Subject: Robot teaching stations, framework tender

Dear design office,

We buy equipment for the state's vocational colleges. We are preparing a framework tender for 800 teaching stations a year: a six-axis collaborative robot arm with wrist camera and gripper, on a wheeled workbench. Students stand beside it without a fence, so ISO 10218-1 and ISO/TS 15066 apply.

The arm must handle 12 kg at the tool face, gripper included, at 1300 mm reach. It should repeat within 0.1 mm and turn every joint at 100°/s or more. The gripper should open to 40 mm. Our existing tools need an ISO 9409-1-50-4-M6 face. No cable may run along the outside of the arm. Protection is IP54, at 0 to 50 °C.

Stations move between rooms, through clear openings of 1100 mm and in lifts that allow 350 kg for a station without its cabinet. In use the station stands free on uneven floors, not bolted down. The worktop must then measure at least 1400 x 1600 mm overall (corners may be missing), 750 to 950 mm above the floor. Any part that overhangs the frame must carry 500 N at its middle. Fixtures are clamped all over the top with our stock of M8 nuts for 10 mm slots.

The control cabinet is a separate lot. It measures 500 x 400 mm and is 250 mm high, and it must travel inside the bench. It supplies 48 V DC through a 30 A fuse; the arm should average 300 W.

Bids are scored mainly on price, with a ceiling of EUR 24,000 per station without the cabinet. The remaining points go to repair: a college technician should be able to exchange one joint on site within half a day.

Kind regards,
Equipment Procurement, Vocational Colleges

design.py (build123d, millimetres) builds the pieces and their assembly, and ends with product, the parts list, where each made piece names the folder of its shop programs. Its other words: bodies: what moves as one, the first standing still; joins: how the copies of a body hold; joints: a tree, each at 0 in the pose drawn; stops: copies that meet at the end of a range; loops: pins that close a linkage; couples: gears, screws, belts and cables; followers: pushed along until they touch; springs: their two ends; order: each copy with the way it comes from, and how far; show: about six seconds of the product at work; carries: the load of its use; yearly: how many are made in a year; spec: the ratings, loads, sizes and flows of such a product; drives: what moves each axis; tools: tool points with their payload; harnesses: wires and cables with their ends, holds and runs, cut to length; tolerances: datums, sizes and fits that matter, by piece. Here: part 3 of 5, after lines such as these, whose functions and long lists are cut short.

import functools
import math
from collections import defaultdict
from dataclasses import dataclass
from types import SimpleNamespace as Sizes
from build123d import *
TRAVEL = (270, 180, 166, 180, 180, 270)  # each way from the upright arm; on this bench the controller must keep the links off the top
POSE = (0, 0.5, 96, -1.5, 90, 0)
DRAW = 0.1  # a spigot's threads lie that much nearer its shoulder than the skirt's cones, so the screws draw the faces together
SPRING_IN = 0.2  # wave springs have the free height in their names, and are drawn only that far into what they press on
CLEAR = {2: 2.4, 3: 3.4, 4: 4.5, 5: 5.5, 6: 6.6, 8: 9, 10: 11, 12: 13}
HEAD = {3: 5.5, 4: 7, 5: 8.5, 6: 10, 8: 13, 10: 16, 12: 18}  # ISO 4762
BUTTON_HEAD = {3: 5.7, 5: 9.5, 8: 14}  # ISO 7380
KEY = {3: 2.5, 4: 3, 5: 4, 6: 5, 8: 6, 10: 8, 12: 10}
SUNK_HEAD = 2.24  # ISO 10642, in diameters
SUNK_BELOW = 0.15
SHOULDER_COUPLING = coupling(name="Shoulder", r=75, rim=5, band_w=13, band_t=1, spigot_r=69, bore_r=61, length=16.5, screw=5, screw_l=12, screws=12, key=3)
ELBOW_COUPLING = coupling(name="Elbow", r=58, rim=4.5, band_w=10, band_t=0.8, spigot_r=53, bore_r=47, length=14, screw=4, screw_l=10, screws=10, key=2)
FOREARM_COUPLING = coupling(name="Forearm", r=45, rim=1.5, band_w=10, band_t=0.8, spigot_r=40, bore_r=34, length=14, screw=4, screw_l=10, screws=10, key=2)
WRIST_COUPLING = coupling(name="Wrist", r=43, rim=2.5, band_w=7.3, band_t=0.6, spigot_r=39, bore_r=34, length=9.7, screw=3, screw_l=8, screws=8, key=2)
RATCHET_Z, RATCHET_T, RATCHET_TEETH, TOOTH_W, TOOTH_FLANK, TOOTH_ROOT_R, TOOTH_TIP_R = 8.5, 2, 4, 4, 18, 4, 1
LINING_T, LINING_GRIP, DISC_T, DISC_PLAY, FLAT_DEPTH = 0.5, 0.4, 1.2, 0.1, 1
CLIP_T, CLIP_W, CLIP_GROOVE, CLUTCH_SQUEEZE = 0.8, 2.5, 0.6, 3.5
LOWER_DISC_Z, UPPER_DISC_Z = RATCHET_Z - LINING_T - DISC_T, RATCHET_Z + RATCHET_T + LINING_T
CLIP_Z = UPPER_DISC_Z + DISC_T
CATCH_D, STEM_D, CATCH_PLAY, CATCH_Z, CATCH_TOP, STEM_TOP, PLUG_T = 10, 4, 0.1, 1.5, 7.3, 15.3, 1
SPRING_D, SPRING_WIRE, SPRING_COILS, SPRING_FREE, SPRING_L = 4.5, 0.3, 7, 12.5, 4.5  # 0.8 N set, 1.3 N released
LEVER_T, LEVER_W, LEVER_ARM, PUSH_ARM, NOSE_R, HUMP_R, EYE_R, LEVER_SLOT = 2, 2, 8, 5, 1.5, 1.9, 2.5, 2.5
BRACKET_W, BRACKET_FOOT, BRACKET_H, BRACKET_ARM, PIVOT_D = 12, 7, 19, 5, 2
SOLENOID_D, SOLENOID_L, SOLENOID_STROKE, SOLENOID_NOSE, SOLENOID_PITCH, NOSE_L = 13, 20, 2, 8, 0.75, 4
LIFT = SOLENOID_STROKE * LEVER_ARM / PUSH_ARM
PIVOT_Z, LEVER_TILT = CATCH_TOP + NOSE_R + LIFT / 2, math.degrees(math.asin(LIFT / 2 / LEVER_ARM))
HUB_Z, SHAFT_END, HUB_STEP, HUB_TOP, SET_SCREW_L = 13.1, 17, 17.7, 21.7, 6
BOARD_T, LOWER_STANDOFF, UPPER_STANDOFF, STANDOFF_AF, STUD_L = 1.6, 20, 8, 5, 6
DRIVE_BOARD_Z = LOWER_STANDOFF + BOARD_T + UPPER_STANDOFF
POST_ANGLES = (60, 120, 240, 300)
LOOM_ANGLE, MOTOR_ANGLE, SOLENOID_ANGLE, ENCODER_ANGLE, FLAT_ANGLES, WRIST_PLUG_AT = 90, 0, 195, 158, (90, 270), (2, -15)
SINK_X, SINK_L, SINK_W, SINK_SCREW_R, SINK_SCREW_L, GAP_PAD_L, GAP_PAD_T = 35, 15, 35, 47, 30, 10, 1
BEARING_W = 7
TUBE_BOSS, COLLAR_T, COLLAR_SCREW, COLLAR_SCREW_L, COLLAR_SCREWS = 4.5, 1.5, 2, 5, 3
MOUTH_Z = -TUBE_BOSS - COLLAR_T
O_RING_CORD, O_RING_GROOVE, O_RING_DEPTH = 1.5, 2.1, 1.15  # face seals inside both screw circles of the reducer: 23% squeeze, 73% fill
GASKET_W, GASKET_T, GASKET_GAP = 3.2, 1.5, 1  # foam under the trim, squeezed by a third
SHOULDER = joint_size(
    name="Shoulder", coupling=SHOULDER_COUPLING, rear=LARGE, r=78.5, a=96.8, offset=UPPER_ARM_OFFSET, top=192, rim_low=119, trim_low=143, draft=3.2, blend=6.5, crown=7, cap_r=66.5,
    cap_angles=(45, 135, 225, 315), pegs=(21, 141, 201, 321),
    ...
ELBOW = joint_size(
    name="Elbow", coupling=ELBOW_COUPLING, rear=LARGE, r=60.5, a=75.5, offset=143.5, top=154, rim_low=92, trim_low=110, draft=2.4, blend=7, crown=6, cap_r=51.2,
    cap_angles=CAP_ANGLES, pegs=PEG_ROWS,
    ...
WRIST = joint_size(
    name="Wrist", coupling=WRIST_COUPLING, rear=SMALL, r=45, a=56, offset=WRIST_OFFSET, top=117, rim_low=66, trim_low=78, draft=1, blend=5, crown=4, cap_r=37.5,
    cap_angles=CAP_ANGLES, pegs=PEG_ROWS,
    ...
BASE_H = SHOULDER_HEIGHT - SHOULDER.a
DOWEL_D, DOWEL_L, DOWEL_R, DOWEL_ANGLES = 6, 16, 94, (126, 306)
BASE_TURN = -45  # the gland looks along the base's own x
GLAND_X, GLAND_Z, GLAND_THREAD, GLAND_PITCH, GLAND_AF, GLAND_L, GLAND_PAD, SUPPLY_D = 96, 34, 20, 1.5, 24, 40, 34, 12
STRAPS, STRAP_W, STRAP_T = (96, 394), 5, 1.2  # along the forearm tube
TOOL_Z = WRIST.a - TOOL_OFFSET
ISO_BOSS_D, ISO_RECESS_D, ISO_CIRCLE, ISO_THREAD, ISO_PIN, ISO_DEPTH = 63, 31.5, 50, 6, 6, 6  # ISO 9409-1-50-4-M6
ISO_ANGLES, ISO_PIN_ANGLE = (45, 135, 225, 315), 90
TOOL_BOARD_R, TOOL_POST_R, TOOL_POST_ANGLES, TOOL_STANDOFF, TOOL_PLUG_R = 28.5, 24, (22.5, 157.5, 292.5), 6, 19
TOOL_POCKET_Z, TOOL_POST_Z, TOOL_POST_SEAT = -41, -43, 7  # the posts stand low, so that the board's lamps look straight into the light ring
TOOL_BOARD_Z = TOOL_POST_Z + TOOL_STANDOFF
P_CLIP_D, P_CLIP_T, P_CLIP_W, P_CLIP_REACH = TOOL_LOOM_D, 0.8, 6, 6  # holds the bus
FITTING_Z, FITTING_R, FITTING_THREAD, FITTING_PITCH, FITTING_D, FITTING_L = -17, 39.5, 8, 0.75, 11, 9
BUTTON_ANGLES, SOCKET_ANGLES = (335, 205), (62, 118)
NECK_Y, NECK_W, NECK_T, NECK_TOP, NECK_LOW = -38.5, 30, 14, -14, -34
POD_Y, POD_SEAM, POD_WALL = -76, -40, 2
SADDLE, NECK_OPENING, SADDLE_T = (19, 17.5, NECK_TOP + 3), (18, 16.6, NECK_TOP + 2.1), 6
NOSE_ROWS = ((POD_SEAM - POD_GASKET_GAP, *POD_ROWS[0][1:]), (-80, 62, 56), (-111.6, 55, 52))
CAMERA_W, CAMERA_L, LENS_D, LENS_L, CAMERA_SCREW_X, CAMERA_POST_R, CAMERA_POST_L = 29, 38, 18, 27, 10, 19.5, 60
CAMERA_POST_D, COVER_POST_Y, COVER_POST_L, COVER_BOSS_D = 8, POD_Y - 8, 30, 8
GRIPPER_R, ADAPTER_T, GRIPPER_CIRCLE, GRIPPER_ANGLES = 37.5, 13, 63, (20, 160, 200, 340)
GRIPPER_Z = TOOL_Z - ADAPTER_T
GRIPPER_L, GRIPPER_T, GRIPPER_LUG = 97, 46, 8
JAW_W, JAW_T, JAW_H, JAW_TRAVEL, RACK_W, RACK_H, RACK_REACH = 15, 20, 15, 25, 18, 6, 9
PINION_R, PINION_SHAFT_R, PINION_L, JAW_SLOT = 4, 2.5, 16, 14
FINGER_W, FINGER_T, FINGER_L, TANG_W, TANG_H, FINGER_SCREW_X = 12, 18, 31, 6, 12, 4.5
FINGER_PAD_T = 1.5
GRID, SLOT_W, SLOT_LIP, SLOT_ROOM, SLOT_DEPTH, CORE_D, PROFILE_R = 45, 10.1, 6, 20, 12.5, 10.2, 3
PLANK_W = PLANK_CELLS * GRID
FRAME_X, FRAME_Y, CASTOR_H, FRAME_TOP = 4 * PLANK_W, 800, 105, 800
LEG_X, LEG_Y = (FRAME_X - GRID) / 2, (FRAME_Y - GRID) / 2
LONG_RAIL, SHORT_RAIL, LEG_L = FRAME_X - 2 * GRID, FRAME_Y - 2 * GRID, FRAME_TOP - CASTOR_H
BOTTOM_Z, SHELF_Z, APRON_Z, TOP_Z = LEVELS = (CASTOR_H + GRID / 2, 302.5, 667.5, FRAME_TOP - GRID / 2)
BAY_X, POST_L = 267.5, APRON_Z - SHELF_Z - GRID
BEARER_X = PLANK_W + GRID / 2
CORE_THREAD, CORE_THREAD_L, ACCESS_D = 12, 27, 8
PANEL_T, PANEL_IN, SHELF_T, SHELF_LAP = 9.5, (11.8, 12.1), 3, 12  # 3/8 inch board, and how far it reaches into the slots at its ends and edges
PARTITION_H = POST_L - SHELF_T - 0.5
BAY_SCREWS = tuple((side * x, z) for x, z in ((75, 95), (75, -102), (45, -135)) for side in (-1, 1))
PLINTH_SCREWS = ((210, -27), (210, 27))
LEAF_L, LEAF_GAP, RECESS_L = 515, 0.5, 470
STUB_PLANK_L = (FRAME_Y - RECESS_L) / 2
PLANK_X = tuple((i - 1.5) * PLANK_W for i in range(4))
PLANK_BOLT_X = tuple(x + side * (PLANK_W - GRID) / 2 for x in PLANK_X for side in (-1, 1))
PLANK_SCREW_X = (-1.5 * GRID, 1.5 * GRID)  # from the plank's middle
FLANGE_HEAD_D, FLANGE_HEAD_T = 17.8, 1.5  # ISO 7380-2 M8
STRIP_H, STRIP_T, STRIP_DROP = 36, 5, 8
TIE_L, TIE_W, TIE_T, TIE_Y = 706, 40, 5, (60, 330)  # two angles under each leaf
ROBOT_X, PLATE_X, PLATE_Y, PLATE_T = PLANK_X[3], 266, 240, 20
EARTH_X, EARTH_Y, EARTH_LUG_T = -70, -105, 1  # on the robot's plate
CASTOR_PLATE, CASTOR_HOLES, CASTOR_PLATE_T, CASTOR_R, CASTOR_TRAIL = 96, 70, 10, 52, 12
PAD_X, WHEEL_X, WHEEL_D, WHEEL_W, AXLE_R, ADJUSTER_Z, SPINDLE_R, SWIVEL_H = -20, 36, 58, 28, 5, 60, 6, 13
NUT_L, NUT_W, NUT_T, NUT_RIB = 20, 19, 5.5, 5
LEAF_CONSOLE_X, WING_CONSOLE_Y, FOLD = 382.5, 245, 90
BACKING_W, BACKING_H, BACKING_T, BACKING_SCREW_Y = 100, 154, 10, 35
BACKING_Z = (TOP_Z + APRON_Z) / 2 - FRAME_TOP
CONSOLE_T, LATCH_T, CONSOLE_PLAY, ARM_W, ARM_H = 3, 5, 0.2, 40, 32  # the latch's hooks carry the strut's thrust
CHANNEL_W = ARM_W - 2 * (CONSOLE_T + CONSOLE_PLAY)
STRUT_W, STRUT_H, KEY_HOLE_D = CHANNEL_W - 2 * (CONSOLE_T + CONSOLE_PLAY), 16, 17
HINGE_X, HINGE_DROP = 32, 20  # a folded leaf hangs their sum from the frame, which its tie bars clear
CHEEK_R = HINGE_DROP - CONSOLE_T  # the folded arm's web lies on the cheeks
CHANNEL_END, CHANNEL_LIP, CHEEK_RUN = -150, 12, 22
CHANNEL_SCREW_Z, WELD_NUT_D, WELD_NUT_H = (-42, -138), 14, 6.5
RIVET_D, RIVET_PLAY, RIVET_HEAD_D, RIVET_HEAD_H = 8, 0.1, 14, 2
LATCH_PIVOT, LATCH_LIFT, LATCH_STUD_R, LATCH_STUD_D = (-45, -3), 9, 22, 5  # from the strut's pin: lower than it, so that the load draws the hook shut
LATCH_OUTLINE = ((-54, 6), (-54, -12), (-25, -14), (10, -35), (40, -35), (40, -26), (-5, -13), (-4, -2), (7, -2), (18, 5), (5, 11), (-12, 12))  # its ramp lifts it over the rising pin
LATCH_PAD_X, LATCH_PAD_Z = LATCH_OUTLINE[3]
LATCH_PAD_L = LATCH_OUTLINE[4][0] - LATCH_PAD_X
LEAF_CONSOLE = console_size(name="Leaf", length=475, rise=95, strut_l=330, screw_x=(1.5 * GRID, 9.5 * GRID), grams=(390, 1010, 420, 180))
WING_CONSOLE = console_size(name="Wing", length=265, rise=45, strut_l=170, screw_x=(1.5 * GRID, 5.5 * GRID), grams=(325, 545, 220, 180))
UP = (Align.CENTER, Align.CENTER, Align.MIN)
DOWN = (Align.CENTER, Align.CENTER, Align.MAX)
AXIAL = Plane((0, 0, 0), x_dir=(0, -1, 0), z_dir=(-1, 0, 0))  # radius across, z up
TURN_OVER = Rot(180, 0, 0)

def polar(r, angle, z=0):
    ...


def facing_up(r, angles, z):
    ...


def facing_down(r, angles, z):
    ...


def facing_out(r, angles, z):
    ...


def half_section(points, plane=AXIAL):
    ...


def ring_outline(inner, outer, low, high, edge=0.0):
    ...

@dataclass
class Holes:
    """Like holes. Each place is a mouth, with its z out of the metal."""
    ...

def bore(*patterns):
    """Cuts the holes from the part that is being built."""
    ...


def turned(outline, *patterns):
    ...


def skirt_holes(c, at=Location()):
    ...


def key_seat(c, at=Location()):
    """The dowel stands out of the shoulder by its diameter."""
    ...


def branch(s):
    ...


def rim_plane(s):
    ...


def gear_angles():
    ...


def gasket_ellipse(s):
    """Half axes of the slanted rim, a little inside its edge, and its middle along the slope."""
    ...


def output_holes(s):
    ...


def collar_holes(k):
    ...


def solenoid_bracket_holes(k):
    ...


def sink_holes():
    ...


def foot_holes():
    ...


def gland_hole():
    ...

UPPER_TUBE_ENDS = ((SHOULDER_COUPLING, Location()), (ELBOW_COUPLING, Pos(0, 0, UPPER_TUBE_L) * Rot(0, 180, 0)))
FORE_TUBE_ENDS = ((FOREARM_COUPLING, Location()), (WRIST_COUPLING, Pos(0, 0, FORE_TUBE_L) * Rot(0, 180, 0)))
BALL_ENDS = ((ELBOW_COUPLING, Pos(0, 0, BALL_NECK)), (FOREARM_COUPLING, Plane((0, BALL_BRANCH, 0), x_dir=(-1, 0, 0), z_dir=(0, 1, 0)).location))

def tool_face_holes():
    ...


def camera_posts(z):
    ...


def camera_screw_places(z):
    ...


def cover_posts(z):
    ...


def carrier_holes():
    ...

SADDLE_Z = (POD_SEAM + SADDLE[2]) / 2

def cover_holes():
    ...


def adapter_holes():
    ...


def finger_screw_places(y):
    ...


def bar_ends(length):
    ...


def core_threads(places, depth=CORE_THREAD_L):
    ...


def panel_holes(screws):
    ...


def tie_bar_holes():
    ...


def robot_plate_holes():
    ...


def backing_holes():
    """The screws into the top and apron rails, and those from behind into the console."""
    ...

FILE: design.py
def make_backing_plate():
    with BuildPart() as plate:
        with Locations((BACKING_T / 2, 0, BACKING_Z)):
            Box(BACKING_T, BACKING_W, BACKING_H)
        bore(*backing_holes())
    return plate.part


def cross_pin(x, z, length, d=RIVET_D, heads=False, mode=Mode.ADD):
    """A pin along y through the console's part that is being built."""
    with Locations(Pos(x, 0, z) * Rot(90, 0, 0)):
        Cylinder(d / 2, length, mode=mode)
        if heads:
            with Locations(*bar_ends(length)):
                Cylinder(RIVET_HEAD_D / 2, RIVET_HEAD_H, align=UP)


def weld_nut_holes():
    through = CONSOLE_T + WELD_NUT_H
    return Holes([Pos(BACKING_T, 0, z) * Rot(0, -90, 0) for z in CHANNEL_SCREW_Z], 8, through, thread=through)


def make_console_channel(c):
    """With the rivets of arm and strut, and two weld nuts."""
    front, lip, knee, top = HINGE_X + CHEEK_R, BACKING_T + CHANNEL_LIP, c.foot_z - CHEEK_RUN, -CONSOLE_T - 1
    with BuildPart() as channel:
        with BuildSketch(Plane.XZ) as cheek:
            Polygon((BACKING_T, top), (BACKING_T, CHANNEL_END), (lip, CHANNEL_END), (lip, knee - 10), (front, knee), (front, top), align=None)
            fillet(cheek.vertices().group_by(Axis.Y)[-1].sort_by(Axis.X)[-1], CHEEK_R + 1)
        extrude(amount=CHANNEL_W / 2, both=True)
        with Locations((BACKING_T + CONSOLE_T, 0, 0)):
            Box(front, CHANNEL_W - 2 * CONSOLE_T, -CHANNEL_END, align=(Align.MIN, Align.CENTER, Align.MAX), mode=Mode.SUBTRACT)
        with BuildSketch(Plane.YZ.offset(BACKING_T + CONSOLE_T)):
            with Locations(*[(0, z) for z in CHANNEL_SCREW_Z]):
                RegularPolygon(WELD_NUT_D / 2, 6, major_radius=False)
        extrude(amount=WELD_NUT_H)
        bore(weld_nut_holes())
        cross_pin(HINGE_X, -HINGE_DROP, ARM_W + 2 * CONSOLE_PLAY, heads=True)
        cross_pin(HINGE_X, c.foot_z, CHANNEL_W)
    return channel.part


def console_arm_holes(c):
    return Holes([Pos(LEAF_GAP + x, 0, -CONSOLE_T) * TURN_OVER for x in c.screw_x], CLEAR[8], CONSOLE_T)


LATCH_W = ARM_W + 2 * (LATCH_T + CONSOLE_PLAY)


def latch_pivot(c):
    return c.locked_x + LATCH_PIVOT[0], LATCH_PIVOT[1] - HINGE_DROP


def make_console_arm(c):
    """With the latch's rivet, and the stud that ends its swing."""
    root, (pivot_x, pivot_z) = HINGE_X + HINGE_DROP - ARM_H, latch_pivot(c)
    with BuildPart() as arm:
        with BuildSketch(Plane.XZ) as flange:
            with Locations((root, 0)):
                Rectangle(c.length - root, ARM_H, align=(Align.MIN, Align.MAX))
            chamfer(flange.vertices().group_by(Axis.Y)[0], 6)
            with Locations(((c.locked_x + c.folded_x) / 2, -HINGE_DROP)):
                SlotCenterToCenter(c.folded_x - c.locked_x, RIVET_D + RIVET_PLAY, mode=Mode.SUBTRACT)
        extrude(amount=ARM_W / 2, both=True)
        cross_pin(HINGE_X, -HINGE_DROP, ARM_W, RIVET_D + RIVET_PLAY, mode=Mode.SUBTRACT)
        cross_pin(pivot_x, pivot_z, LATCH_W + 2 * CONSOLE_PLAY, heads=True)
        cross_pin(pivot_x + LATCH_STUD_R, pivot_z, LATCH_W, LATCH_STUD_D)
        with Locations((0, 0, -CONSOLE_T)):
            Box(c.length, ARM_W - 2 * CONSOLE_T, ARM_H, align=(Align.MIN, Align.CENTER, Align.MAX), mode=Mode.SUBTRACT)
        bore(console_arm_holes(c))
    return arm.part


def make_console_strut(c):
    """A channel, open below, with its pin; the key reaches the arm's inner screw through its web."""
    along = Pos(HINGE_X, 0, c.foot_z) * Rot(0, -c.slope, 0) * Pos(c.strut_l / 2, 0, 0)
    inside = STRUT_W - 2 * CONSOLE_T
    with BuildPart() as strut:
        with BuildSketch(along * Rot(90, 0, 0)):
            SlotCenterToCenter(c.strut_l, STRUT_H)
        extrude(amount=STRUT_W / 2, both=True)
        with Locations(along * Pos(0, 0, -CONSOLE_T), *[along * Pos(end * (c.strut_l - STRUT_H / 2), 0, 0) for end in (-1, 1)]):
            Box(c.strut_l, inside, STRUT_H, mode=Mode.SUBTRACT)
        with Locations(console_arm_holes(c).places[0]):
            Cylinder(KEY_HOLE_D / 2, -CHANNEL_END, align=UP, mode=Mode.SUBTRACT)
        cross_pin(HINGE_X, c.foot_z, STRUT_W, RIVET_D + RIVET_PLAY, mode=Mode.SUBTRACT)
        cross_pin(c.locked_x, -HINGE_DROP, LATCH_W + 2)
    return strut.part


def make_console_latch():
    """A stirrup round the arm, about the strut's pin. Its weight shuts it, and a finger under its pad lifts it; the pad is thinner than the hooks, to clear the folding strut."""
    stud = [Vector(LATCH_PIVOT) + polar(LATCH_STUD_R, -angle) for angle in (0, LATCH_LIFT)]
    throat = RIVET_D + RIVET_PLAY
    with BuildPart() as latch:
        with BuildSketch(Plane.XZ):
            Polygon(*LATCH_OUTLINE, align=None)
            SlotCenterPoint((0, -2), (0, 0), throat, mode=Mode.SUBTRACT)
            SlotCenterPoint((stud[0] + stud[1]) / 2, stud[0], LATCH_STUD_D + RIVET_PLAY, mode=Mode.SUBTRACT)
            with Locations(LATCH_PIVOT):
                Circle(throat / 2, mode=Mode.SUBTRACT)
        extrude(amount=LATCH_W / 2, both=True)
        Box(4 * LATCH_W, LATCH_W - 2 * LATCH_T, 2 * LATCH_W, mode=Mode.SUBTRACT)
        with Locations((LATCH_PAD_X, 0, LATCH_PAD_Z)):
            Box(LATCH_PAD_L, LATCH_W, CONSOLE_T, align=(Align.MIN, Align.CENTER, Align.MIN))
    return latch.part


def castor_hole_places():
    """The corner under the leg, then the two under the rails."""
    half = CASTOR_HOLES / 2
    return [Pos(x, y, CASTOR_H - CASTOR_PLATE_T) * TURN_OVER for x, y in ((-half, -half), (half, -half), (-half, half))]


def castor_thread():
    return core_threads([Pos(0, 0, CASTOR_H)], CASTOR_PLATE_T + 4)


def make_castor_plate():
    with BuildPart() as plate:
        with BuildSketch(Plane.XY.offset(CASTOR_H)):
            RectangleRounded(CASTOR_PLATE, CASTOR_PLATE, 8)
        extrude(amount=-CASTOR_PLATE_T)
        corner, *sides = castor_hole_places()
        bore(Holes([corner], CLEAR[CORE_THREAD], CASTOR_PLATE_T), Holes(sides, CLEAR[8], CASTOR_PLATE_T), castor_thread())
    return plate.part

def make_castor_swivel():
    top = CASTOR_H - CASTOR_PLATE_T
    return turned([(0, top - SWIVEL_H), (34, top - SWIVEL_H), (34, top), (CORE_THREAD / 2, top), (CORE_THREAD / 2, CASTOR_H), (0, CASTOR_H)])


def make_castor_body():
    top = CASTOR_H - CASTOR_PLATE_T - SWIVEL_H
    with BuildPart() as body:
        with BuildSketch(AXIAL):
            with BuildLine():
                side = ThreePointArc((CASTOR_R - 6, 14), (CASTOR_R, 45), (CASTOR_R - 12, top))
                Polyline(side @ 1, (0, top), (0, 14), side @ 0)
            make_face()
        revolve(axis=Axis.Z)
        with BuildSketch(Plane.YZ.offset(8)):  # window of the adjuster
            with Locations((0, ADJUSTER_Z - 2)):
                RectangleRounded(74, 32, 9)
        extrude(amount=-70, mode=Mode.SUBTRACT)
        with Locations((PAD_X, 0, 0)):
            Cylinder(24.5, ADJUSTER_Z, align=UP, mode=Mode.SUBTRACT)
            Cylinder(SPINDLE_R, ADJUSTER_Z + 20, align=UP, mode=Mode.SUBTRACT)
        with Locations(Pos(WHEEL_X, 0, WHEEL_D / 2 + 3) * Rot(90, 0, 0)):
            Cylinder(WHEEL_D / 2 + 2, WHEEL_W, mode=Mode.SUBTRACT)
            Cylinder(AXLE_R, 2 * CASTOR_R, mode=Mode.SUBTRACT)
    return body.part


def make_castor_pad():
    return turned([(0, 0), (22, 0), (24, 2), (24, ADJUSTER_Z - 6), (12, ADJUSTER_Z), (SPINDLE_R, ADJUSTER_Z), (SPINDLE_R, ADJUSTER_Z + 20), (0, ADJUSTER_Z + 20)])


def make_castor_adjuster():
    with BuildPart() as wheel:
        with BuildSketch(Plane.XY.offset(ADJUSTER_Z)):
            Circle(27)
            with PolarLocations(29, 12):
                Circle(4, mode=Mode.SUBTRACT)
            Circle(SPINDLE_R, mode=Mode.SUBTRACT)
        extrude(amount=14)
    return wheel.part


def make_castor_wheel():
    with BuildPart() as wheel:
        revolve(half_section(ring_outline(0, WHEEL_D / 2, -WHEEL_W / 2, WHEEL_W / 2, 2)), Axis.Z)
        Cylinder(AXLE_R, WHEEL_W + 34)
    return wheel.part


# ================================================================ standard parts
def cut_socket(key, top, depth):
    with BuildSketch(Plane.XY.offset(top)) as hexagon:
        RegularPolygon(key / 2, 6, major_radius=False)
    extrude(hexagon.sketch, amount=-depth, mode=Mode.SUBTRACT)


def shank(d, length):
    return [(0, -length), (0.4 * d, -length), (d / 2, 0.1 * d - length)]


def make_cap_screw(d, length):
    with BuildPart() as screw:
        revolve(half_section([*shank(d, length), (d / 2, 0), (HEAD[d] / 2, 0), (HEAD[d] / 2, d), (0, d)]), Axis.Z)
        cut_socket(KEY[d], d, 0.55 * d)
    return screw.part


def make_sunk_screw(d, length):
    r = SUNK_HEAD * d / 2
    with BuildPart() as screw:
        revolve(half_section([*shank(d, length), (d / 2, d / 2 - r), (r, 0), (0, 0)]), Axis.Z)
        cut_socket(0.5 * d + 0.5, 0, 0.44 * d)
    return screw.part


def make_button_screw(d, length):
    r, h = BUTTON_HEAD[d] / 2, 0.55 * d
    with BuildPart() as screw:
        with BuildSketch(AXIAL):
            with BuildLine():
                dome = ThreePointArc((r, 0.15 * h), (0.78 * r, 0.64 * h), (0.42 * r, h))
                Polyline(dome @ 1, (0, h), *shank(d, length), (d / 2, 0), (r, 0), dome @ 0)
            make_face()
        revolve(axis=Axis.Z)
        cut_socket(0.6 * d, h, 0.6 * h)
    return screw.part


def make_flange_screw():
    with BuildPart() as screw:
        add(make_button_screw(8, 16))
        Cylinder(FLANGE_HEAD_D / 2, FLANGE_HEAD_T, align=UP)
    return screw.part


def make_set_screw():
    with BuildPart() as screw:
        revolve(half_section([*shank(3, SET_SCREW_L), (1.5, 0), (0, 0)]), Axis.Z)
        cut_socket(1.5, 0, 2)
    return screw.part


CORE_BOLT_L = 30


def make_core_bolt():
    """Its head lies in a slot, and its thread in the core of the profile that butts on it."""
    r, neck = CORE_THREAD / 2, SLOT_W / 2 - 0.15
    with BuildPart() as bolt:
        revolve(half_section([*shank(CORE_THREAD, CORE_BOLT_L), (r, -SLOT_LIP - 1), (neck, -SLOT_LIP - 1), (neck, 0), (8.5, 0), (8.5, 3), (6, 5.5), (0, 5.5)]), Axis.Z)
        cut_socket(KEY[8], 5.5, 4)
    return bolt.part


def slot_nut_hole():
    return Holes([Pos(0, 0, NUT_RIB - SLOT_LIP)], 8, NUT_RIB + NUT_T, thread=NUT_RIB + NUT_T)


def make_slot_nut():
    """Along x, with the profile's face at z = 0."""
    half = [(4.9, NUT_RIB), (4.9, 0), (NUT_W / 2, 0), (NUT_W / 2, -2.5), (NUT_W / 2 - 3, -NUT_T)]
    with BuildPart() as nut:
        extrude(half_section([(y, z - SLOT_LIP) for y, z in half + [(-y, z) for y, z in half[::-1]]], Plane.YZ), amount=NUT_L / 2, both=True)
        bore(slot_nut_hole())
    return nut.part


def standoff_hole(length):
    depth = min(length - 0.5, 7)
    return Holes([Pos(0, 0, length)], 3, depth, thread=depth)


def make_standoff(length):
    with BuildPart() as standoff:
        with BuildSketch():
            RegularPolygon(STANDOFF_AF / 2, 6, major_radius=False, rotation=30)
        extrude(amount=length)
        Cylinder(1.5, STUD_L, align=DOWN)
        bore(standoff_hole(length))
    return standoff.part


def make_dowel(d, length):
    return turned(ring_outline(0, d / 2, 0, length, d / 10))


def make_foot_washer():
    return turned(ring_outline(5.25, 10, 0, 2))  # ISO 7089


def make_cable_gland():
    with BuildPart() as gland:
        r = GLAND_AF / 2
        revolve(half_section([(0, -10), (GLAND_THREAD / 2, -10), (GLAND_THREAD / 2, 12), (r - 0.5, 12), (r - 0.5, 28), (r - 4, 33), (r - 4.5, GLAND_L), (0, GLAND_L)]), Axis.Z)
        for z, height in ((0, 6), (12, 13)):
            with BuildSketch(Plane.XY.offset(z)):
                RegularPolygon(r, 6, major_radius=False)
            extrude(amount=height)
        Hole(SUPPLY_D / 2)
    return gland.part


# ================================================================ where each copy stands, what holds it, and when it is fitted
PLACES, BODIES, WHERE = defaultdict(list), defaultdict(list), {}
JOINS, JOINTS, STOPS, LOOPS, COUPLES, FOLLOWERS, SPRINGS, DRIVES, ORDER = ([] for _ in range(9))
WORLD = Location()
LOCKED = ", thread lock"  # it also seals the holes that are tapped through
X, Y, Z = Vector(1, 0, 0), Vector(0, 1, 0), Vector(0, 0, 1)


def point(frame, *at):
    return [round(v, 4) for v in (frame * Pos(Vector(*at))).position]


def way(frame, direction=Z):
    return [round(v, 7) for v in (frame * Pos(direction)).position - frame.position]


def copy(piece, place, body):
    """Stands a copy of the piece there, and gives its name."""
    PLACES[piece].append(place)
    name = f"{piece}-{len(PLACES[piece])}"
    BODIES[body].append(name)
    WHERE[name] = place
    return name


def copies(piece, places, body):
    return [copy(piece, place, body) for place in places]


def step(names, frame=None, direction=Z, travel=60):
    """Fits the copies from that side of the frame, which is the first copy's own if none is given."""
    names = [names] if isinstance(names, str) else list(names)
    return {"put": names, "from": way(WHERE[names[0]] if frame is None else frame, direction), "travel": travel}


def group(name, first, *steps):
    """Builds a sub-assembly aside."""
    ORDER.append({"group": name, "steps": [{"put": [first] if isinstance(first, str) else first}, *steps]})
    return "@" + name


def join(kind, *pairs):
    JOINS.extend([a, b, kind] for a, b in pairs)


def seats(holes, frame):
    """Where the heads of the screws in these holes bear."""
    return [frame * p * Pos(0, 0, -(holes.counter[1] if holes.counter else SUNK_BELOW if holes.sink else 0)) for p in holes.places]


# ---------------------------------------------------------------- bench
def along_x(x, y, z, side=1):
    return Plane((x, y, z), x_dir=Y * side, z_dir=X * side).location


def along_y(x, y, z, side=-1):
    return Plane((x, y, z), x_dir=X * -side, z_dir=Y * side).location


def core_bolt(end):
    return copy("Core bolt", end * Pos(0, 0, SLOT_LIP), "bench")


def bolted_rail(piece, place, length):
    """A rail, and the steps that start a bolt in each end; the heads then slide down the slots."""
    return copy(piece, place, "bench"), [step(core_bolt(place * end)) for end in bar_ends(length)]


def slot_screws(screw, places, grip, slot, body="bench"):
    """Steps for slot nuts that slide in along the slot, and for their screws."""
    faces = [Plane((p * Pos(0, 0, -grip)).position, x_dir=slot, z_dir=way(p)).location for p in places]
    return step(copies("Slot nut", faces, body), WORLD, slot, FRAME_X), step(copies(screw, places, body), travel=45)


def hinge(name, on, frame, x, z, sense=1, **more):
    JOINTS.append({"name": name, "type": "hinge", "on": on, "moves": name, "at": point(frame, x, 0, z), "axis": way(frame, Y * sense), **more})


def fit_consoles(leaf, c, frames):
    """The two consoles of a leaf, each screwed to its backing plate aside. The leaf folds down once both latches are lifted."""
    for n, at in enumerate(frames, 1):
        strut_body, latch_body = f"{leaf} strut {n}", f"{leaf} latch {n}"
        unit = [copy(f"{c.name} console {part}", at, body) for part, body in (("channel", "bench"), ("arm", leaf), ("strut", strut_body))]
        unit.append(copy(f"{c.name} console latch", at * Pos(c.locked_x, 0, -HINGE_DROP), latch_body))
        channel, arm, strut, latch = unit
        if n == 1:
            hinge(leaf, "bench", at, HINGE_X, -HINGE_DROP, range=[0, FOLD], after=dict.fromkeys(latches(leaf), LATCH_LIFT), holds_by=[latch, strut])
            STOPS.extend([{"joint": leaf, "at": 0, "between": [arm, strut]}, {"joint": leaf, "at": FOLD, "between": [arm, channel]}])
        hinge(strut_body, "bench", at, HINGE_X, c.foot_z)
        hinge(latch_body, leaf, at, *latch_pivot(c), sense=-1, range=[0, LATCH_LIFT])
        STOPS.extend({"joint": latch_body, "at": end, "between": [latch, arm]} for end in (0, LATCH_LIFT))
        LOOPS.append({"between": [leaf, strut_body], "type": "slot", "at": point(at, c.locked_x, 0, -HINGE_DROP), "axis": way(at, Y), "along": way(at, X)})
        plate, screws = copy("Backing plate", at, "bench"), copies("Sunk screw M8x20", seats(backing_holes()[1], at), "bench")
        ORDER.append(step(group(f"{leaf} console {n}", unit, step(plate, at, -X), step(screws)), at, X))


def latches(leaf):
    return [f"{leaf} latch {n}" for n in (1, 2)]


def lower(name):
    ORDER.append(step(name, WORLD, Z, LEG_L + 20))


def fit_bench():
    sides = (-1, 1)
    legs = copies("Leg", [Pos(x * LEG_X, y * LEG_Y, CASTOR_H + LEG_L / 2) for y in sides for x in sides], "bench")
    ORDER.append({"put": legs})
    consoles = [[Pos(x * LEAF_CONSOLE_X, y * FRAME_Y / 2, FRAME_TOP) * Rot(0, 0, 90 * y) for x in sides] for y in sides]
    consoles += [[Pos(x * FRAME_X / 2, y * WING_CONSOLE_Y, FRAME_TOP) * Rot(0, 0, 90 - 90 * x) for y in sides] for x in sides]
    backing_screws, top_steps = [], []
    post_z = (SHELF_Z + APRON_Z) / 2
    for z in LEVELS:
        rails = [("Top rail" if z == TOP_Z else "Long rail", along_x(0, y * LEG_Y, z), LONG_RAIL, X) for y in sides]
        rails += [("Short rail", along_y(x * LEG_X, 0, z), SHORT_RAIL, Y) for x in sides]
        for i, (piece, place, length, slot) in enumerate(rails):
            rail, steps = bolted_rail(piece, place, length)
            post = Pos(BAY_X, place.position.Y, post_z)
            if z == SHELF_Z and slot == X:
                upright = copy("Bay post", post, "bench")
                steps.append(step(group(upright.lower(), upright, step(core_bolt(post * bar_ends(POST_L)[1]))), WORLD, X, 300))
            if z == APRON_Z and slot == X:
                steps.append(step(core_bolt(post * bar_ends(POST_L)[0]), WORLD, X, 300))
            if z in (APRON_Z, TOP_Z):
                heads = [p for at in consoles[i] for p in seats(backing_holes()[0], at) if abs(p.position.Z - z) < 1]
                nuts, screws = slot_screws("Sunk screw M8x20", heads, BACKING_T - SUNK_BELOW, slot)
                steps.append(nuts)
                backing_screws.append(screws)
            if z == TOP_Z and slot == X:
                steps.append(step(copies("Slot nut", [Pos(x + dx, place.position.Y, FRAME_TOP) for x in PLANK_X for dx in PLANK_SCREW_X], "bench"), WORLD, X, FRAME_X))
            if z == BOTTOM_Z:
                holes = [p for at in CASTORS for p in (at * q for q in castor_hole_places()[1:]) if abs((p.position - place.position).dot(Z.cross(slot))) < 1]
                nuts, screws = slot_screws("Cap screw M8x20", holes, CASTOR_PLATE_T, slot)
                steps.append(nuts)
                CASTOR_SCREWS.append(screws)
            built = group(rail.lower(), rail, *steps)
            if z == TOP_Z and slot == X:
                top_steps.append(built)
            else:
                lower(built)
        if z in (BOTTOM_Z, APRON_Z):
            kind, middle = ("plinth", (BOTTOM_Z + SHELF_Z) / 2) if z == BOTTOM_Z else ("apron", (APRON_Z + TOP_Z) / 2)
            lower(copies(f"Long {kind} panel", [along_y(0, y * LEG_Y, middle - PANEL_DROP) for y in sides], "bench"))
            ends = [along_x(x * LEG_X, 0, middle - PANEL_DROP, x) for x in sides]
            lower(copies(f"Short {kind} panel", ends, "bench"))
            if z == BOTTOM_Z:
                ORDER.extend(step(copies("Button screw M5x10", seats(panel_holes(PLINTH_SCREWS), at), "bench")) for at in ends)
        if z == SHELF_Z:
            shelf = copy("Shelf", Pos(0, 0, z + GRID / 2), "bench")
            join("rests", *[(shelf, f"{kind} rail-{i}") for kind in ("Long", "Short") for i in (3, 4)])
            lower(shelf)
            front = along_y((BAY_X + LEG_X) / 2, -LEG_Y, post_z - PANEL_DROP)  # the bay is open at the rear
            lower([copy("Front bay panel", front, "bench"), copy("Side panel", along_x(LEG_X, 0, post_z - PANEL_DROP), "bench")])
            lower(copy("Partition", along_x(BAY_X, 0, z + GRID / 2 + SHELF_T + PARTITION_H / 2), "bench"))
            ORDER.append(step(copies("Button screw M5x10", seats(panel_holes(BAY_SCREWS), front), "bench")))

    # The top is built aside: two rails and the bearer between them.
    bearer, steps = bolted_rail("Short rail", along_y(BEARER_X, 0, TOP_Z), SHORT_RAIL)
    steps = [step(group("bearer", bearer, *steps), WORLD, X, 300)]
    plank_z = FRAME_TOP + GRID / 2
    plate = Pos(ROBOT_X, 0, FRAME_TOP)
    plate_seats = seats(robot_plate_holes()[0], plate)
    (inner_nuts, inner_screws), (outer_nuts, outer_screws) = [slot_screws("Cap screw M8x20", some, plate_seats[0].position.Z - FRAME_TOP, Y) for some in (plate_seats[:3], plate_seats[3:])]
    for name, nuts in (("bearer", inner_nuts), ("short rail-8", outer_nuts)):
        next(entry for entry in ORDER if entry.get("group") == name)["steps"].append(nuts)
    lower(group("top", top_steps, *steps))
    planks = [("Plank", along_y(x, 0, plank_z), sides) for x in PLANK_X[:3]]
    planks += [("Short plank", along_y(ROBOT_X, y * (FRAME_Y - STUB_PLANK_L) / 2, plank_z, y), (y,)) for y in sides]
    for piece, at, ends in planks:  # the screws' heads lie in the plank's lower slots
        plank = copy(piece, at, "bench")
        screws = [step(copies("Flange screw M8x16", [Pos(at.position.X + x, y * LEG_Y, FRAME_TOP + SLOT_LIP) for x in PLANK_SCREW_X], "bench"), WORLD, Y * y) for y in ends]
        ORDER.append(step(group(plank.lower(), plank, *screws), WORLD))
    ORDER.extend([step(copy("Robot plate", plate, "bench")), inner_screws, outer_screws, step(copy("Earth screw", plate * Pos(EARTH_X, EARTH_Y, PLATE_T + EARTH_LUG_T), "bench"))])

    ORDER.extend([step(copies("Castor plate", CASTORS, "bench"), WORLD, -Z), step(copies("Cap screw M12x25", [at * castor_hole_places()[0] for at in CASTORS], "bench")), *CASTOR_SCREWS])
    for at in CASTORS:
        swivel = Pos(at.position) * Rot(0, 0, CASTOR_TURN) * Pos(0, CASTOR_TRAIL, 0)
        parts = [copy("Castor swivel", at, "bench"), copy("Castor body", swivel, "bench"), copy("Castor pad", swivel * Pos(PAD_X, 0, 0), "bench"),
                 copy("Castor adjuster", swivel * Pos(PAD_X, 0, 0), "bench"), copy("Castor wheel", swivel * Pos(WHEEL_X, 0, WHEEL_D / 2 + 3) * Rot(90, 0, 0), "bench")]
        ORDER.append(step(parts, WORLD, -Z))

    leaves = list(zip(LEAVES, (LEAF_CONSOLE, LEAF_CONSOLE, WING_CONSOLE, WING_CONSOLE), consoles))
    for leaf in leaves:
        fit_consoles(*leaf)
    ORDER.extend(backing_screws)
    arm_places = [[p for at in frames for p in seats(console_arm_holes(c), at)] for _, c, frames in leaves]
    for x, body, places in zip(sides, LEAVES[2:], arm_places[2:]):
        wing = copy("Plank", along_y(x * ((FRAME_X + PLANK_W) / 2 + LEAF_GAP), 0, plank_z), body)
        nuts, screws = slot_screws("Button screw M8x12", places, CONSOLE_T, Y, body)
        ORDER.extend([step(group(wing.lower(), wing, nuts), WORLD), screws])
    for y, body, places in zip(sides, LEAVES[:2], arm_places[:2]):
        root = FRAME_Y / 2 + LEAF_GAP
        first, *others = copies("Leaf plank", [along_y(x, y * (root + LEAF_L / 2), plank_z, y) for x in PLANK_X], body)
        edge, ties = along_y(0, y * (root + LEAF_L), plank_z, y), [Pos(0, y * (root + tie_y), FRAME_TOP) * Rot(0, 0, 90 + 90 * y) * TURN_OVER for tie_y in TIE_Y]
        tie_nuts, tie_screws = slot_screws("Button screw M8x16", [p for tie in ties for p in seats(tie_bar_holes(), tie)], TIE_T, Y * -y, body)
        nuts, screws = slot_screws("Button screw M8x12", places, CONSOLE_T, Y * -y, body)
        leaf = group(first.lower(), first, *[step(plank, WORLD) for plank in others], step(copy("Edge strip", edge, body)),
                     step(copies("Cap screw M12x25", [edge * Pos(x, 0, STRIP_T) for x in PLANK_BOLT_X], body)), tie_nuts, step(copies("Tie bar", ties, body)), tie_screws, nuts)
        ORDER.extend([step(leaf, WORLD), screws])


LEAVES = ("front leaf", "rear leaf", "left wing", "right wing")
PANEL_DROP = SLOT_DEPTH - PANEL_IN[1]  # a panel stands on the floor of its slot
CASTOR_TURN = 70
CASTORS = [Pos(x * (LEG_X - CASTOR_HOLES / 2), y * (LEG_Y - CASTOR_HOLES / 2), 0) * Rot(0, 0, 90 * i) for i, (x, y) in enumerate(((-1, -1), (1, -1), (1, 1), (-1, 1)))]
CASTOR_SCREWS = []
fit_bench()

# ---------------------------------------------------------------- the chain of frames: each flange sits on the spigot before or after it
BASE_AT = Pos(ROBOT_X, 0, FRAME_TOP + PLATE_T) * Rot(0, 0, BASE_TURN)
FLANGE_1 = BASE_AT * Pos(0, 0, BASE_H)
HOUSING_1 = FLANGE_1 * Rot(0, 0, POSE[0] - BASE_TURN)
FLANGE_2 = HOUSING_1 * branch(SHOULDER)
HOUSING_2 = FLANGE_2 * Rot(0, 0, 180 - POSE[1])
UPPER_AT = HOUSING_2 * branch(SHOULDER)
HOUSING_3 = UPPER_AT * UPPER_TUBE_ENDS[1][1] * branch(ELBOW).inverse()
FLANGE_3 = HOUSING_3 * Rot(0, 0, 180 - POSE[2])
BALL_AT = FLANGE_3 * BALL_ENDS[0][1].inverse()
FORE_AT = BALL_AT * BALL_ENDS[1][1]
HOUSING_4 = FORE_AT * FORE_TUBE_ENDS[1][1] * branch(WRIST).inverse()
FLANGE_4 = HOUSING_4 * Rot(0, 0, 180 + POSE[3])
HOUSING_5 = FLANGE_4 * branch(WRIST).inverse()
FLANGE_5 = HOUSING_5 * Rot(0, 0, 180 - POSE[4])
HOUSING_6 = FLANGE_5 * branch(WRIST).inverse()
FLANGE_6 = HOUSING_6 * Rot(0, 0, -POSE[5])
LINKS = ("bench", "shoulder", "upper arm", "forearm", "wrist 1", "wrist 2", "hand")


# ---------------------------------------------------------------- one joint
def ball_bearing(kind, place, inner_body, outer_body):
    return [copy(f"Bearing {kind} inner ring", place, inner_body), copy(f"Bearing {kind} outer ring", place, outer_body)]


def fit_clutch(axis, s, at, rotor_body):
    """The steps that stack the ratchet and its slip clutch on the shaft; at is the deck."""
    k, ratchet_body = s.rear, f"{axis} brake ratchet"
    stacked = lambda piece, z: copy(piece, at * Pos(0, 0, z), rotor_body)
    seat, lower_disc, upper_disc = (stacked(f"{k.name} brake disc", z) for z in (k.clutch_z, LOWER_DISC_Z, UPPER_DISC_Z))
    linings = [stacked(f"{k.name} friction plate", z) for z in (RATCHET_Z - LINING_T, RATCHET_Z + RATCHET_T)]
    spring, clip = stacked(f"{s.name} clutch spring", k.clutch_z + DISC_T - SPRING_IN / 2), stacked(f"{k.name} retaining ring", CLIP_Z)
    ratchet = copy(f"{k.name} ratchet", at * Rot(0, 0, SOLENOID_ANGLE) * Pos(0, 0, RATCHET_Z), ratchet_body)
    join("glue", (linings[0], lower_disc), (linings[1], upper_disc))
    JOINTS.append({"name": ratchet_body, "type": "hinge", "on": rotor_body, "moves": ratchet_body, "at": point(at, 0, 0, RATCHET_Z + RATCHET_T / 2), "axis": way(at),
                   "holds_by": [linings[0], ratchet]})
    lined = [group(f"{axis} {name} disc", disc, step(lining, at, side)) for name, disc, lining, side in zip(("lower", "upper"), (lower_disc, upper_disc), linings, (Z, -Z))]
    return [*[step(name, at, Z, s.top - s.seat) for name in (seat, spring, lined[0], ratchet, lined[1])], {"put": [clip], "in_place": "wound"}]


def fit_brake(axis, k, deck, fixed):
    """Catch pin, lever and solenoid as a sub-assembly, drawn released, and its screws."""
    slider_body, lever_body, plunger_body = (f"{axis} brake {what}" for what in ("slider", "lever", "plunger"))
    at = deck * Rot(0, 0, SOLENOID_ANGLE)
    guide, coil, pivot = at * Pos(k.catch_r, 0, 0), at * Pos(k.solenoid_r, 0, 0), at * Pos(k.pivot_r, 0, PIVOT_Z)
    bracket, catch = copy(f"{k.name} solenoid bracket", at, fixed), copy("Catch pin", guide, slider_body)
    spring, plug = copy("Brake spring", guide * Pos(0, 0, PLUG_T), fixed), copy("Spring plug", guide, fixed)
    lever = copy("Brake lever", pivot * Rot(0, -LEVER_TILT, 0) * Pos(0, LEVER_T / 2, 0) * Rot(90, 0, 0), lever_body)
    pivot_pin = copy("Pivot pin", pivot * Pos(0, BRACKET_W / 2, 0) * Rot(90, 0, 0), fixed)
    solenoid, plunger = copy("Brake solenoid", coil, fixed), copy("Solenoid plunger", coil, plunger_body)
    screws = copies(f"Cap screw M{k.bracket_screw}x{k.bracket_screw_l}{LOCKED}", seats(solenoid_bracket_holes(k)[0], at), fixed)
    join("press", (plug, bracket), (pivot_pin, bracket))
    JOINTS.extend([
        {"name": plunger_body, "type": "slide", "on": fixed, "moves": plunger_body, "at": point(coil, 0, 0, BRACKET_H), "axis": way(at), "range": [0, SOLENOID_STROKE]},
        {"name": lever_body, "type": "hinge", "on": fixed, "moves": lever_body, "at": point(pivot, 0, 0, 0), "axis": way(at, Y), "range": [0, round(2 * LEVER_TILT, 2)]},
        {"name": slider_body, "type": "slide", "on": fixed, "moves": slider_body, "at": point(guide, 0, 0, BRACKET_FOOT), "axis": way(at), "range": [0, LIFT]}])
    FOLLOWERS.extend([{"joint": lever_body, "between": [lever, plunger], "toward": 1}, {"joint": slider_body, "between": [catch, lever], "toward": 1}])
    SPRINGS.append({"copy": spring, "from": [fixed, point(guide, 0, 0, PLUG_T)], "to": [slider_body, point(guide, 0, 0, PLUG_T + SPRING_L)]})
    brake = group(f"{axis} brake", bracket, *[step(name, at, -Z) for name in (catch, spring, plug)], step(lever, at, X), step(pivot_pin), step([solenoid, plunger], at))
    return solenoid, brake, screws


def coupling_key(c, at, owner, body):
    """The step that presses the dowel into the shoulder of a spigot."""
    dowel = copy(f"Dowel {c.key}x{c.key_l}", key_seat(c, at).places[0] * Pos(0, 0, c.key - c.key_l), body)
    join("press", (dowel, owner))
    return step(dowel, travel=25)


def fit_joint(n, s, housing_at, flange_at):
    """Joint n as a sub-assembly. The first two stand on their output; the others drive the next link with it."""
    axis, k, rotor_body = f"J{n}", s.rear, f"J{n} rotor"
    fixed, output = (LINKS[n], LINKS[n - 1]) if n < 3 else (LINKS[n - 1], LINKS[n])
    at, rear = housing_at, housing_at * Pos(0, 0, s.deck)
    own = lambda piece, place, body: copy(f"{s.name} {piece}", place, body)
    shared = lambda piece, place, body: copy(f"{k.name} {piece}", place, body)
    sense = 1 if n in (1, 4) else -1
    JOINTS.extend([
        {"name": axis, "type": "hinge", "on": LINKS[n - 1], "moves": LINKS[n], "at": point(at, 0, 0, s.ring_z + s.ring_t / 2), "axis": way(at, Z * sense),
         "range": [-TRAVEL[n - 1] - POSE[n - 1], TRAVEL[n - 1] - POSE[n - 1]]},
        {"name": rotor_body, "type": "hinge", "on": fixed, "moves": rotor_body, "at": point(at, 0, 0, s.bearing_z + BEARING_W / 2), "axis": way(at, Z * sense)}])

    housing, stator = own("housing", at, fixed), own("motor stator", at, fixed)
    windings = [own("motor winding", at * Pos(0, 0, z), fixed) for z in (s.winding_z, s.stack_z + s.stack_l)]
    shaft, rotor = own("motor shaft", at, rotor_body), own("motor rotor", at, rotor_body)
    plate, seal = own("bearing plate", at, fixed), own("shaft seal", at * Pos(0, 0, s.seat - s.seal_w), fixed)
    o_ring, bearing_ring = own("O-ring", at * Pos(0, 0, s.plate_z + O_RING_DEPTH / 2), fixed), own("bearing retaining ring", at * Pos(0, 0, s.bearing_z - CLIP_T), fixed)
    rear_bearing = ball_bearing(s.rear_bearing, at * Pos(0, 0, s.bearing_z), rotor_body, fixed)
    cam, spline = own("wave generator", at, rotor_body), own("circular spline", flange_at, output)
    flexspline = own("flexspline", at, fixed)
    gear = [cam, spline, flexspline, own("crossed roller outer ring", at, fixed), own("crossed roller inner ring", flange_at, output)]
    gear_screws = copies(f"Cap screw M{s.screw}x{s.gear_screw_l}{LOCKED}", [at * p for p in facing_down(s.gear_circle / 2, gear_angles(), s.ring_z)], fixed)
    flange, tube, wiper = (own(piece, flange_at, output) for piece in ("output flange", "cable tube", "felt wiper"))
    output_o_ring, bush = own("output O-ring", flange_at * Pos(0, 0, s.gear_z - O_RING_DEPTH / 2), output), shared("mouth bush", flange_at * Pos(0, 0, MOUTH_Z), output)
    collar_screws = copies(f"Sunk screw M{COLLAR_SCREW}x{COLLAR_SCREW_L}{LOCKED}", seats(collar_holes(k), flange_at), output)
    washer = own("wave washer", at * Pos(0, 0, s.washer_z), output)
    front_bearing = ball_bearing(s.front_bearing, at * Pos(0, 0, s.gear_z - BEARING_W), rotor_body, output)
    output_screws = copies(f"Cap screw M{s.screw}x{s.output_screw_l}{LOCKED}", seats(output_holes(s), flange_at), output)

    clutch, (solenoid, brake, brake_screws) = fit_clutch(axis, s, rear, rotor_body), fit_brake(axis, k, rear, fixed)
    hub, motor_ring = shared("encoder hub", rear, rotor_body), shared("motor encoder ring", rear, rotor_body)
    set_screw = copy(f"Set screw M3x{SET_SCREW_L}{LOCKED}", rear * facing_out(k.seat_r - FLAT_DEPTH + SET_SCREW_L, FLAT_ANGLES[1:], (HUB_Z + HUB_STEP) / 2)[0], rotor_body)
    tube_bearing = ball_bearing(k.bearing, rear * Pos(0, 0, HUB_STEP), output, rotor_body)
    nut, output_ring = shared("encoder nut", rear, output), shared("output encoder ring", rear, output)
    posts = lambda z: [rear * p for p in facing_up(k.post_r, POST_ANGLES, z)]
    encoder_board, drive_board = shared("encoder board", rear * Pos(0, 0, LOWER_STANDOFF), fixed), shared("drive board", rear * Pos(0, 0, DRIVE_BOARD_Z), fixed)
    cooling = []
    if k.sink_angles:
        sink, pad = copy("Heat sink", rear, fixed), copy("Thermal pad", rear, fixed)
        cooling = [sink, copies(f"Cap screw M3x{SINK_SCREW_L}{LOCKED}", seats(sink_holes(), rear), fixed), pad]
        join("glue", (pad, sink))

    join("glue", (stator, housing), (rotor, shaft), (motor_ring, hub), (output_ring, nut), (wiper, flange))
    join("glue", (nut, tube))  # medium thread lock: the joint's zero stays, and a pin spanner still undoes the nut
    join("press", (bush, tube))
    join("press", (cam, shaft), (seal, plate), (rear_bearing[0], shaft), (rear_bearing[1], plate), (front_bearing[0], shaft))
    turns = s.ratio + 1  # the flexspline is held, and the circular spline drives
    COUPLES.append({"follows": rotor_body, "drive": axis, "ratio": -turns if n < 3 else turns, "between": [cam, flexspline if n < 3 else spline], "unit": True})
    # The reducer's ratings
    DRIVES.append({"joint": axis, "by": [stator, rotor], "rated": s.rated, "peak": s.peak, "speed": s.speed, "brake": True})

    front, back = (lambda names: step(names, at, -Z, s.top)), (lambda names: step(names, at, Z, s.top - s.seat))
    sealed_plate = group(f"{axis} plate", plate, front(rear_bearing), {"put": [bearing_ring], "in_place": "wound"}, back(seal), front(o_ring))
    spindle = group(f"{axis} shaft", shaft, back(rotor), front(sealed_plate))
    output_side = group(f"{axis} output", flange, front(group(f"{axis} tube", tube, front(bush))), front(collar_screws), back(washer), back(output_o_ring), back(wiper))
    encoder, magnet = group(f"{axis} hub", hub, back(motor_ring)), group(f"{axis} magnet", nut, back(output_ring))
    module = group(
        f"{axis} module", housing, coupling_key(s.coupling, at * branch(s), housing, fixed),
        front([stator, *windings]), front(spindle), front(gear), front(gear_screws), front(front_bearing), front(output_side), front(output_screws),
        *clutch, back(brake), back(brake_screws), back(encoder), step(set_screw, travel=10), back(tube_bearing), *map(back, cooling),
        back(copies(f"Standoff M3x{LOWER_STANDOFF}", posts(0), fixed)), back(encoder_board),
        back(copies(f"Standoff M3x{UPPER_STANDOFF}", posts(LOWER_STANDOFF + BOARD_T), fixed)), back(magnet), back(drive_board),
        back(copies("Cap screw M3x6", posts(DRIVE_BOARD_Z + BOARD_T), fixed)), back(copies(f"Standoff M3x{s.post_l}", [at * p for p in facing_up(s.cap_r, s.cap_angles, s.deck)], fixed)))
    grommets = {"shaft": copy("Tool bus grommet" if output == "hand" else f"{k.name} grommet", rear * Pos(0, 0, DRIVE_BOARD_Z), fixed),
                "edge": shared("edge grommet", rear * Pos(polar(k.loom_r, LOOM_ANGLE, LOWER_STANDOFF)), fixed)}
    return Sizes(axis=axis, size=s, at=at, rear=rear, body=fixed, module=module, housing=housing, board=drive_board,
                 encoder_board=encoder_board, grommets=grommets, winding=windings[1], solenoid=solenoid)


def fit_coupling(c, at, body):
    """The radial screws of a skirt, and the band over them."""
    ORDER.extend(step(screw, travel=20) for screw in copies(f"Sunk screw M{c.screw}x{c.screw_l}{LOCKED}", [p * Pos(0, 0, DRAW / 2) for p in seats(skirt_holes(c), at * Pos(0, 0, -DRAW))], body))
    ORDER.append({"put": [copy(f"{c.name} seam band", at, body)], "in_place": "opened"})  # an endless band, stretched over the skirt


# ---------------------------------------------------------------- the arm, from the base outward
def fit_base():
    dowels = copies("Dowel 6x16", [BASE_AT * p for p in facing_up(DOWEL_R, DOWEL_ANGLES, -DOWEL_L / 2)], "bench")
    join("press", *[(dowel, "Robot plate-1") for dowel in dowels])
    feet = seats(foot_holes(), BASE_AT)
    ORDER.extend([step(dowels), step(copy("Base", BASE_AT, "bench")), coupling_key(SHOULDER_COUPLING, FLANGE_1, "Base-1", "bench"), step(copies("Washer M10", feet, "bench")),
                  step(copies("Cap screw M10x35", [p * Pos(0, 0, 2) for p in feet], "bench")), step(copies("Cable gland", seats(gland_hole(), BASE_AT), "bench"), travel=15)])


fit_base()
J1 = fit_joint(1, SHOULDER, HOUSING_1, FLANGE_1)
ORDER.append(step(J1.module, FLANGE_1))
fit_coupling(SHOULDER_COUPLING, FLANGE_1, "bench")
J2 = fit_joint(2, SHOULDER, HOUSING_2, FLANGE_2)
ORDER.append(step(J2.module, FLANGE_2))
fit_coupling(SHOULDER_COUPLING, FLANGE_2, "shoulder")
ORDER.append(step(copy("Upper arm", UPPER_AT, "upper arm")))
fit_coupling(SHOULDER_COUPLING, UPPER_AT, "upper arm")
J3 = fit_joint(3, ELBOW, HOUSING_3, FLANGE_3)
ORDER.append(step(J3.module, UPPER_AT))
fit_coupling(ELBOW_COUPLING, HOUSING_3 * branch(ELBOW), "upper arm")
BALL = copy("Elbow ball", BALL_AT, "forearm")
ORDER.append(step(group("elbow ball", BALL, *[coupling_key(c, BALL_AT * at, BALL, "forearm") for c, at in BALL_ENDS]), BALL_AT, -Z))
fit_coupling(ELBOW_COUPLING, FLANGE_3, "forearm")
ORDER.append(step(copy("Forearm", FORE_AT, "forearm")))
fit_coupling(FOREARM_COUPLING, FORE_AT, "forearm")
J4 = fit_joint(4, WRIST, HOUSING_4, FLANGE_4)
ORDER.append(step(J4.module, FORE_AT))

fit_coupling(WRIST_COUPLING, HOUSING_4 * branch(WRIST), "forearm")
J5 = fit_joint(5, WRIST, HOUSING_5, FLANGE_5)
ORDER.append(step(J5.module, FLANGE_4, -Z))
fit_coupling(WRIST_COUPLING, FLANGE_4, "wrist 1")
J6 = fit_joint(6, WRIST, HOUSING_6, FLANGE_6)
ORDER.append(step(J6.module, FLANGE_5, -Z))
fit_coupling(WRIST_COUPLING, FLANGE_5, "wrist 2")
MODULES = (J1, J2, J3, J4, J5, J6)


# ---------------------------------------------------------------- end module, camera and gripper
def fit_hand():
    at = FLANGE_6
    one = lambda piece, place=WORLD: copy(piece, at * place, "hand")
    some = lambda piece, places: copies(piece, [at * p for p in places], "hand")
    below = lambda names: step(names, at, -Z, 100)
    posts = lambda z: facing_up(TOOL_POST_R, TOOL_POST_ANGLES, z)
    clip_z = TOOL_BOARD_Z + BOARD_T + LOWER_STANDOFF
    flange = group("tool flange", one("Tool flange"), step(some(f"Standoff M3x{TOOL_STANDOFF}", posts(TOOL_POST_Z))),
                   step(one("Tool board", Pos(0, 0, TOOL_BOARD_Z))), step(some("Cap screw M3x6", posts(TOOL_BOARD_Z + BOARD_T)[:2])),
                   step(some(f"Standoff M3x{LOWER_STANDOFF}", posts(TOOL_BOARD_Z + BOARD_T)[2:])), step(some("Cable clip", posts(clip_z)[2:])), step(some("Cap screw M3x6", posts(clip_z + 2 * P_CLIP_T)[2:])))
    fittings = some("Teach button", facing_out(FITTING_R, BUTTON_ANGLES, FITTING_Z))
    fittings += [one(piece, p) for piece, p in zip(("Digital tool socket", "Analogue tool socket"), facing_out(FITTING_R, SOCKET_ANGLES, FITTING_Z))]
    module = group("end module", one("End module"), coupling_key(WRIST_COUPLING, at, "End module-1", "hand"), *[step(name) for name in fittings], below(one("Light ring")), below(flange),
                   step(some(f"Cap screw M3x12{LOCKED}", seats(tool_face_holes()[0], WORLD))), step(one("Camera carrier"), at, -Y),
                   step(some("Cap screw M3x20", seats(carrier_holes()[0], WORLD))), below(one("Camera")), step(some(f"Cap screw M3x10{LOCKED}", camera_screw_places(NECK_LOW))),
                   step(some("Neck grommet", carrier_holes()[1].places), travel=25),
                   below(some("Camera post", camera_posts(POD_SEAM))), step(some(f"Cap screw M4x12{LOCKED}", [p * TURN_OVER for p in camera_posts(NECK_LOW)])),
                   step(some(f"Standoff M3x{COVER_POST_L}", cover_posts(NECK_LOW))), below(one("Lamp board", Pos(0, POD_Y, POD_SEAM - CAMERA_POST_L - BOARD_T))),
                   below(some(f"Standoff M3x{UPPER_STANDOFF}", camera_posts(POD_SEAM - CAMERA_POST_L - BOARD_T))))
    join("press", ("Neck grommet-1", "Camera carrier-1"))
    ORDER.append(below(module))
    fit_coupling(WRIST_COUPLING, at, "hand")
    face = NOSE_ROWS[-1][0]
    nose, window, cover = one("Pod nose"), one("Camera window", Pos(0, POD_Y, face + POD_WALL)), one("Pod cover")
    gasket, saddle = one("Pod gasket", Pos(0, POD_Y, NOSE_ROWS[0][0])), one("Neck gasket", Pos(0, NECK_Y - NECK_T + SADDLE_T, SADDLE_Z) * Rot(90, 0, 0))
    join("glue", (window, nose), (gasket, nose), (saddle, "Camera carrier-1"), ("Light ring-1", "End module-1"))
    ORDER.extend([below(group("pod nose", nose, step(window, at, Z, 100), step(gasket))), step(some("Button screw M3x6", camera_posts(face))), step(saddle, at, Z, 130), step(cover, at, Z, 130),
                  step(some("Sunk screw M3x8", seats(cover_holes(), WORLD)))])

    pin = one("Dowel 6x16", Pos(polar(ISO_CIRCLE / 2, ISO_PIN_ANGLE, TOOL_Z + 7)) * TURN_OVER)
    join("press", (pin, "Tool flange-1"))
    ORDER.extend([below(pin), below(one("Gripper adapter")), step(some(f"Cap screw M6x16{LOCKED}", seats(adapter_holes()[0], WORLD)))])
    gripper = at * Pos(0, 0, GRIPPER_Z)
    body, pinion, jaws, steps = copy("Gripper body", gripper, "hand"), copy("Gripper pinion", gripper, "gripper pinion"), [], []
    JOINTS.append({"name": "gripper pinion", "type": "hinge", "on": "hand", "moves": "gripper pinion", "at": point(gripper, 0, 0, PINION_L - GRIPPER_L), "axis": way(gripper)})
    for name, side in (("grip", gripper), ("second jaw", gripper * Rot(0, 0, 180))):
        jaws.append(copy("Gripper jaw", side, name))
        finger, pad = copy("Finger", side, name), copy("Finger pad", side * Pos(0, FINGER_PAD_T, -GRIPPER_L - JAW_H - FINGER_L / 2) * Rot(90, 0, 0), name)
        join("glue", (pad, finger))
        steps += [below(group(f"{name} finger", finger, step(pad))), step(copies(f"Cap screw M3x16{LOCKED}", [side * p for p in finger_screw_places(TANG_W + JAW_W - 4)], name), travel=20)]
        JOINTS.append({"name": name, "type": "slide", "on": "hand", "moves": name, "at": point(side, 0, 0, -GRIPPER_L), "axis": way(side, Y), "range": [0, JAW_TRAVEL]})
    ORDER.extend([below([body, pinion, *jaws]), step(some(f"Cap screw M5x16{LOCKED}", facing_down(GRIPPER_CIRCLE / 2, GRIPPER_ANGLES, GRIPPER_Z - GRIPPER_LUG)), travel=110), *steps])
    COUPLES.extend([{"follows": "gripper pinion", "drive": "grip", "ratio": math.degrees(1 / PINION_R), "between": [pinion, jaws[0]], "unit": True},
                    {"follows": "second jaw", "drive": "gripper pinion", "ratio": math.radians(PINION_R), "between": [jaws[1], pinion], "unit": True}])
    DRIVES.append({"joint": "grip", "by": [body, jaws[0]], "rated": 260, "peak": 370, "speed": 75, "brake": True})  # both jaws together


fit_hand()
for j in MODULES:
    screws = [j.at * p for p in facing_up(j.size.cap_r, j.size.cap_angles, j.size.top - j.size.notch)]
    rim = rim_plane(j.size).location * Pos(0, gasket_ellipse(j.size)[2], (GASKET_GAP - GASKET_T) / 2)
    ORDER.append({"put": list(j.grommets.values()), "in_place": "opened"})
    ORDER.append(step(copy(f"{j.size.name} cap gasket", j.at * rim, j.body), j.at, travel=90))
    ORDER.extend([*[step(copy(f"{j.size.name} {piece}", j.at, j.body), travel=90) for piece in ("trim", "cap")], step(copies("Cap screw M3x6", screws, j.body))])

STRAP_AT = [FORE_AT * Pos(0, 0, z) for z in STRAPS]
STRAP_COPIES = [copy(f"{end} end cable strap", at, "forearm") for end, at in zip(("Elbow", "Wrist"), STRAP_AT)]
join("tie", *[(strap, "Forearm-1") for strap in STRAP_COPIES])
ORDER.append({"put": STRAP_COPIES, "in_place": "tied"})
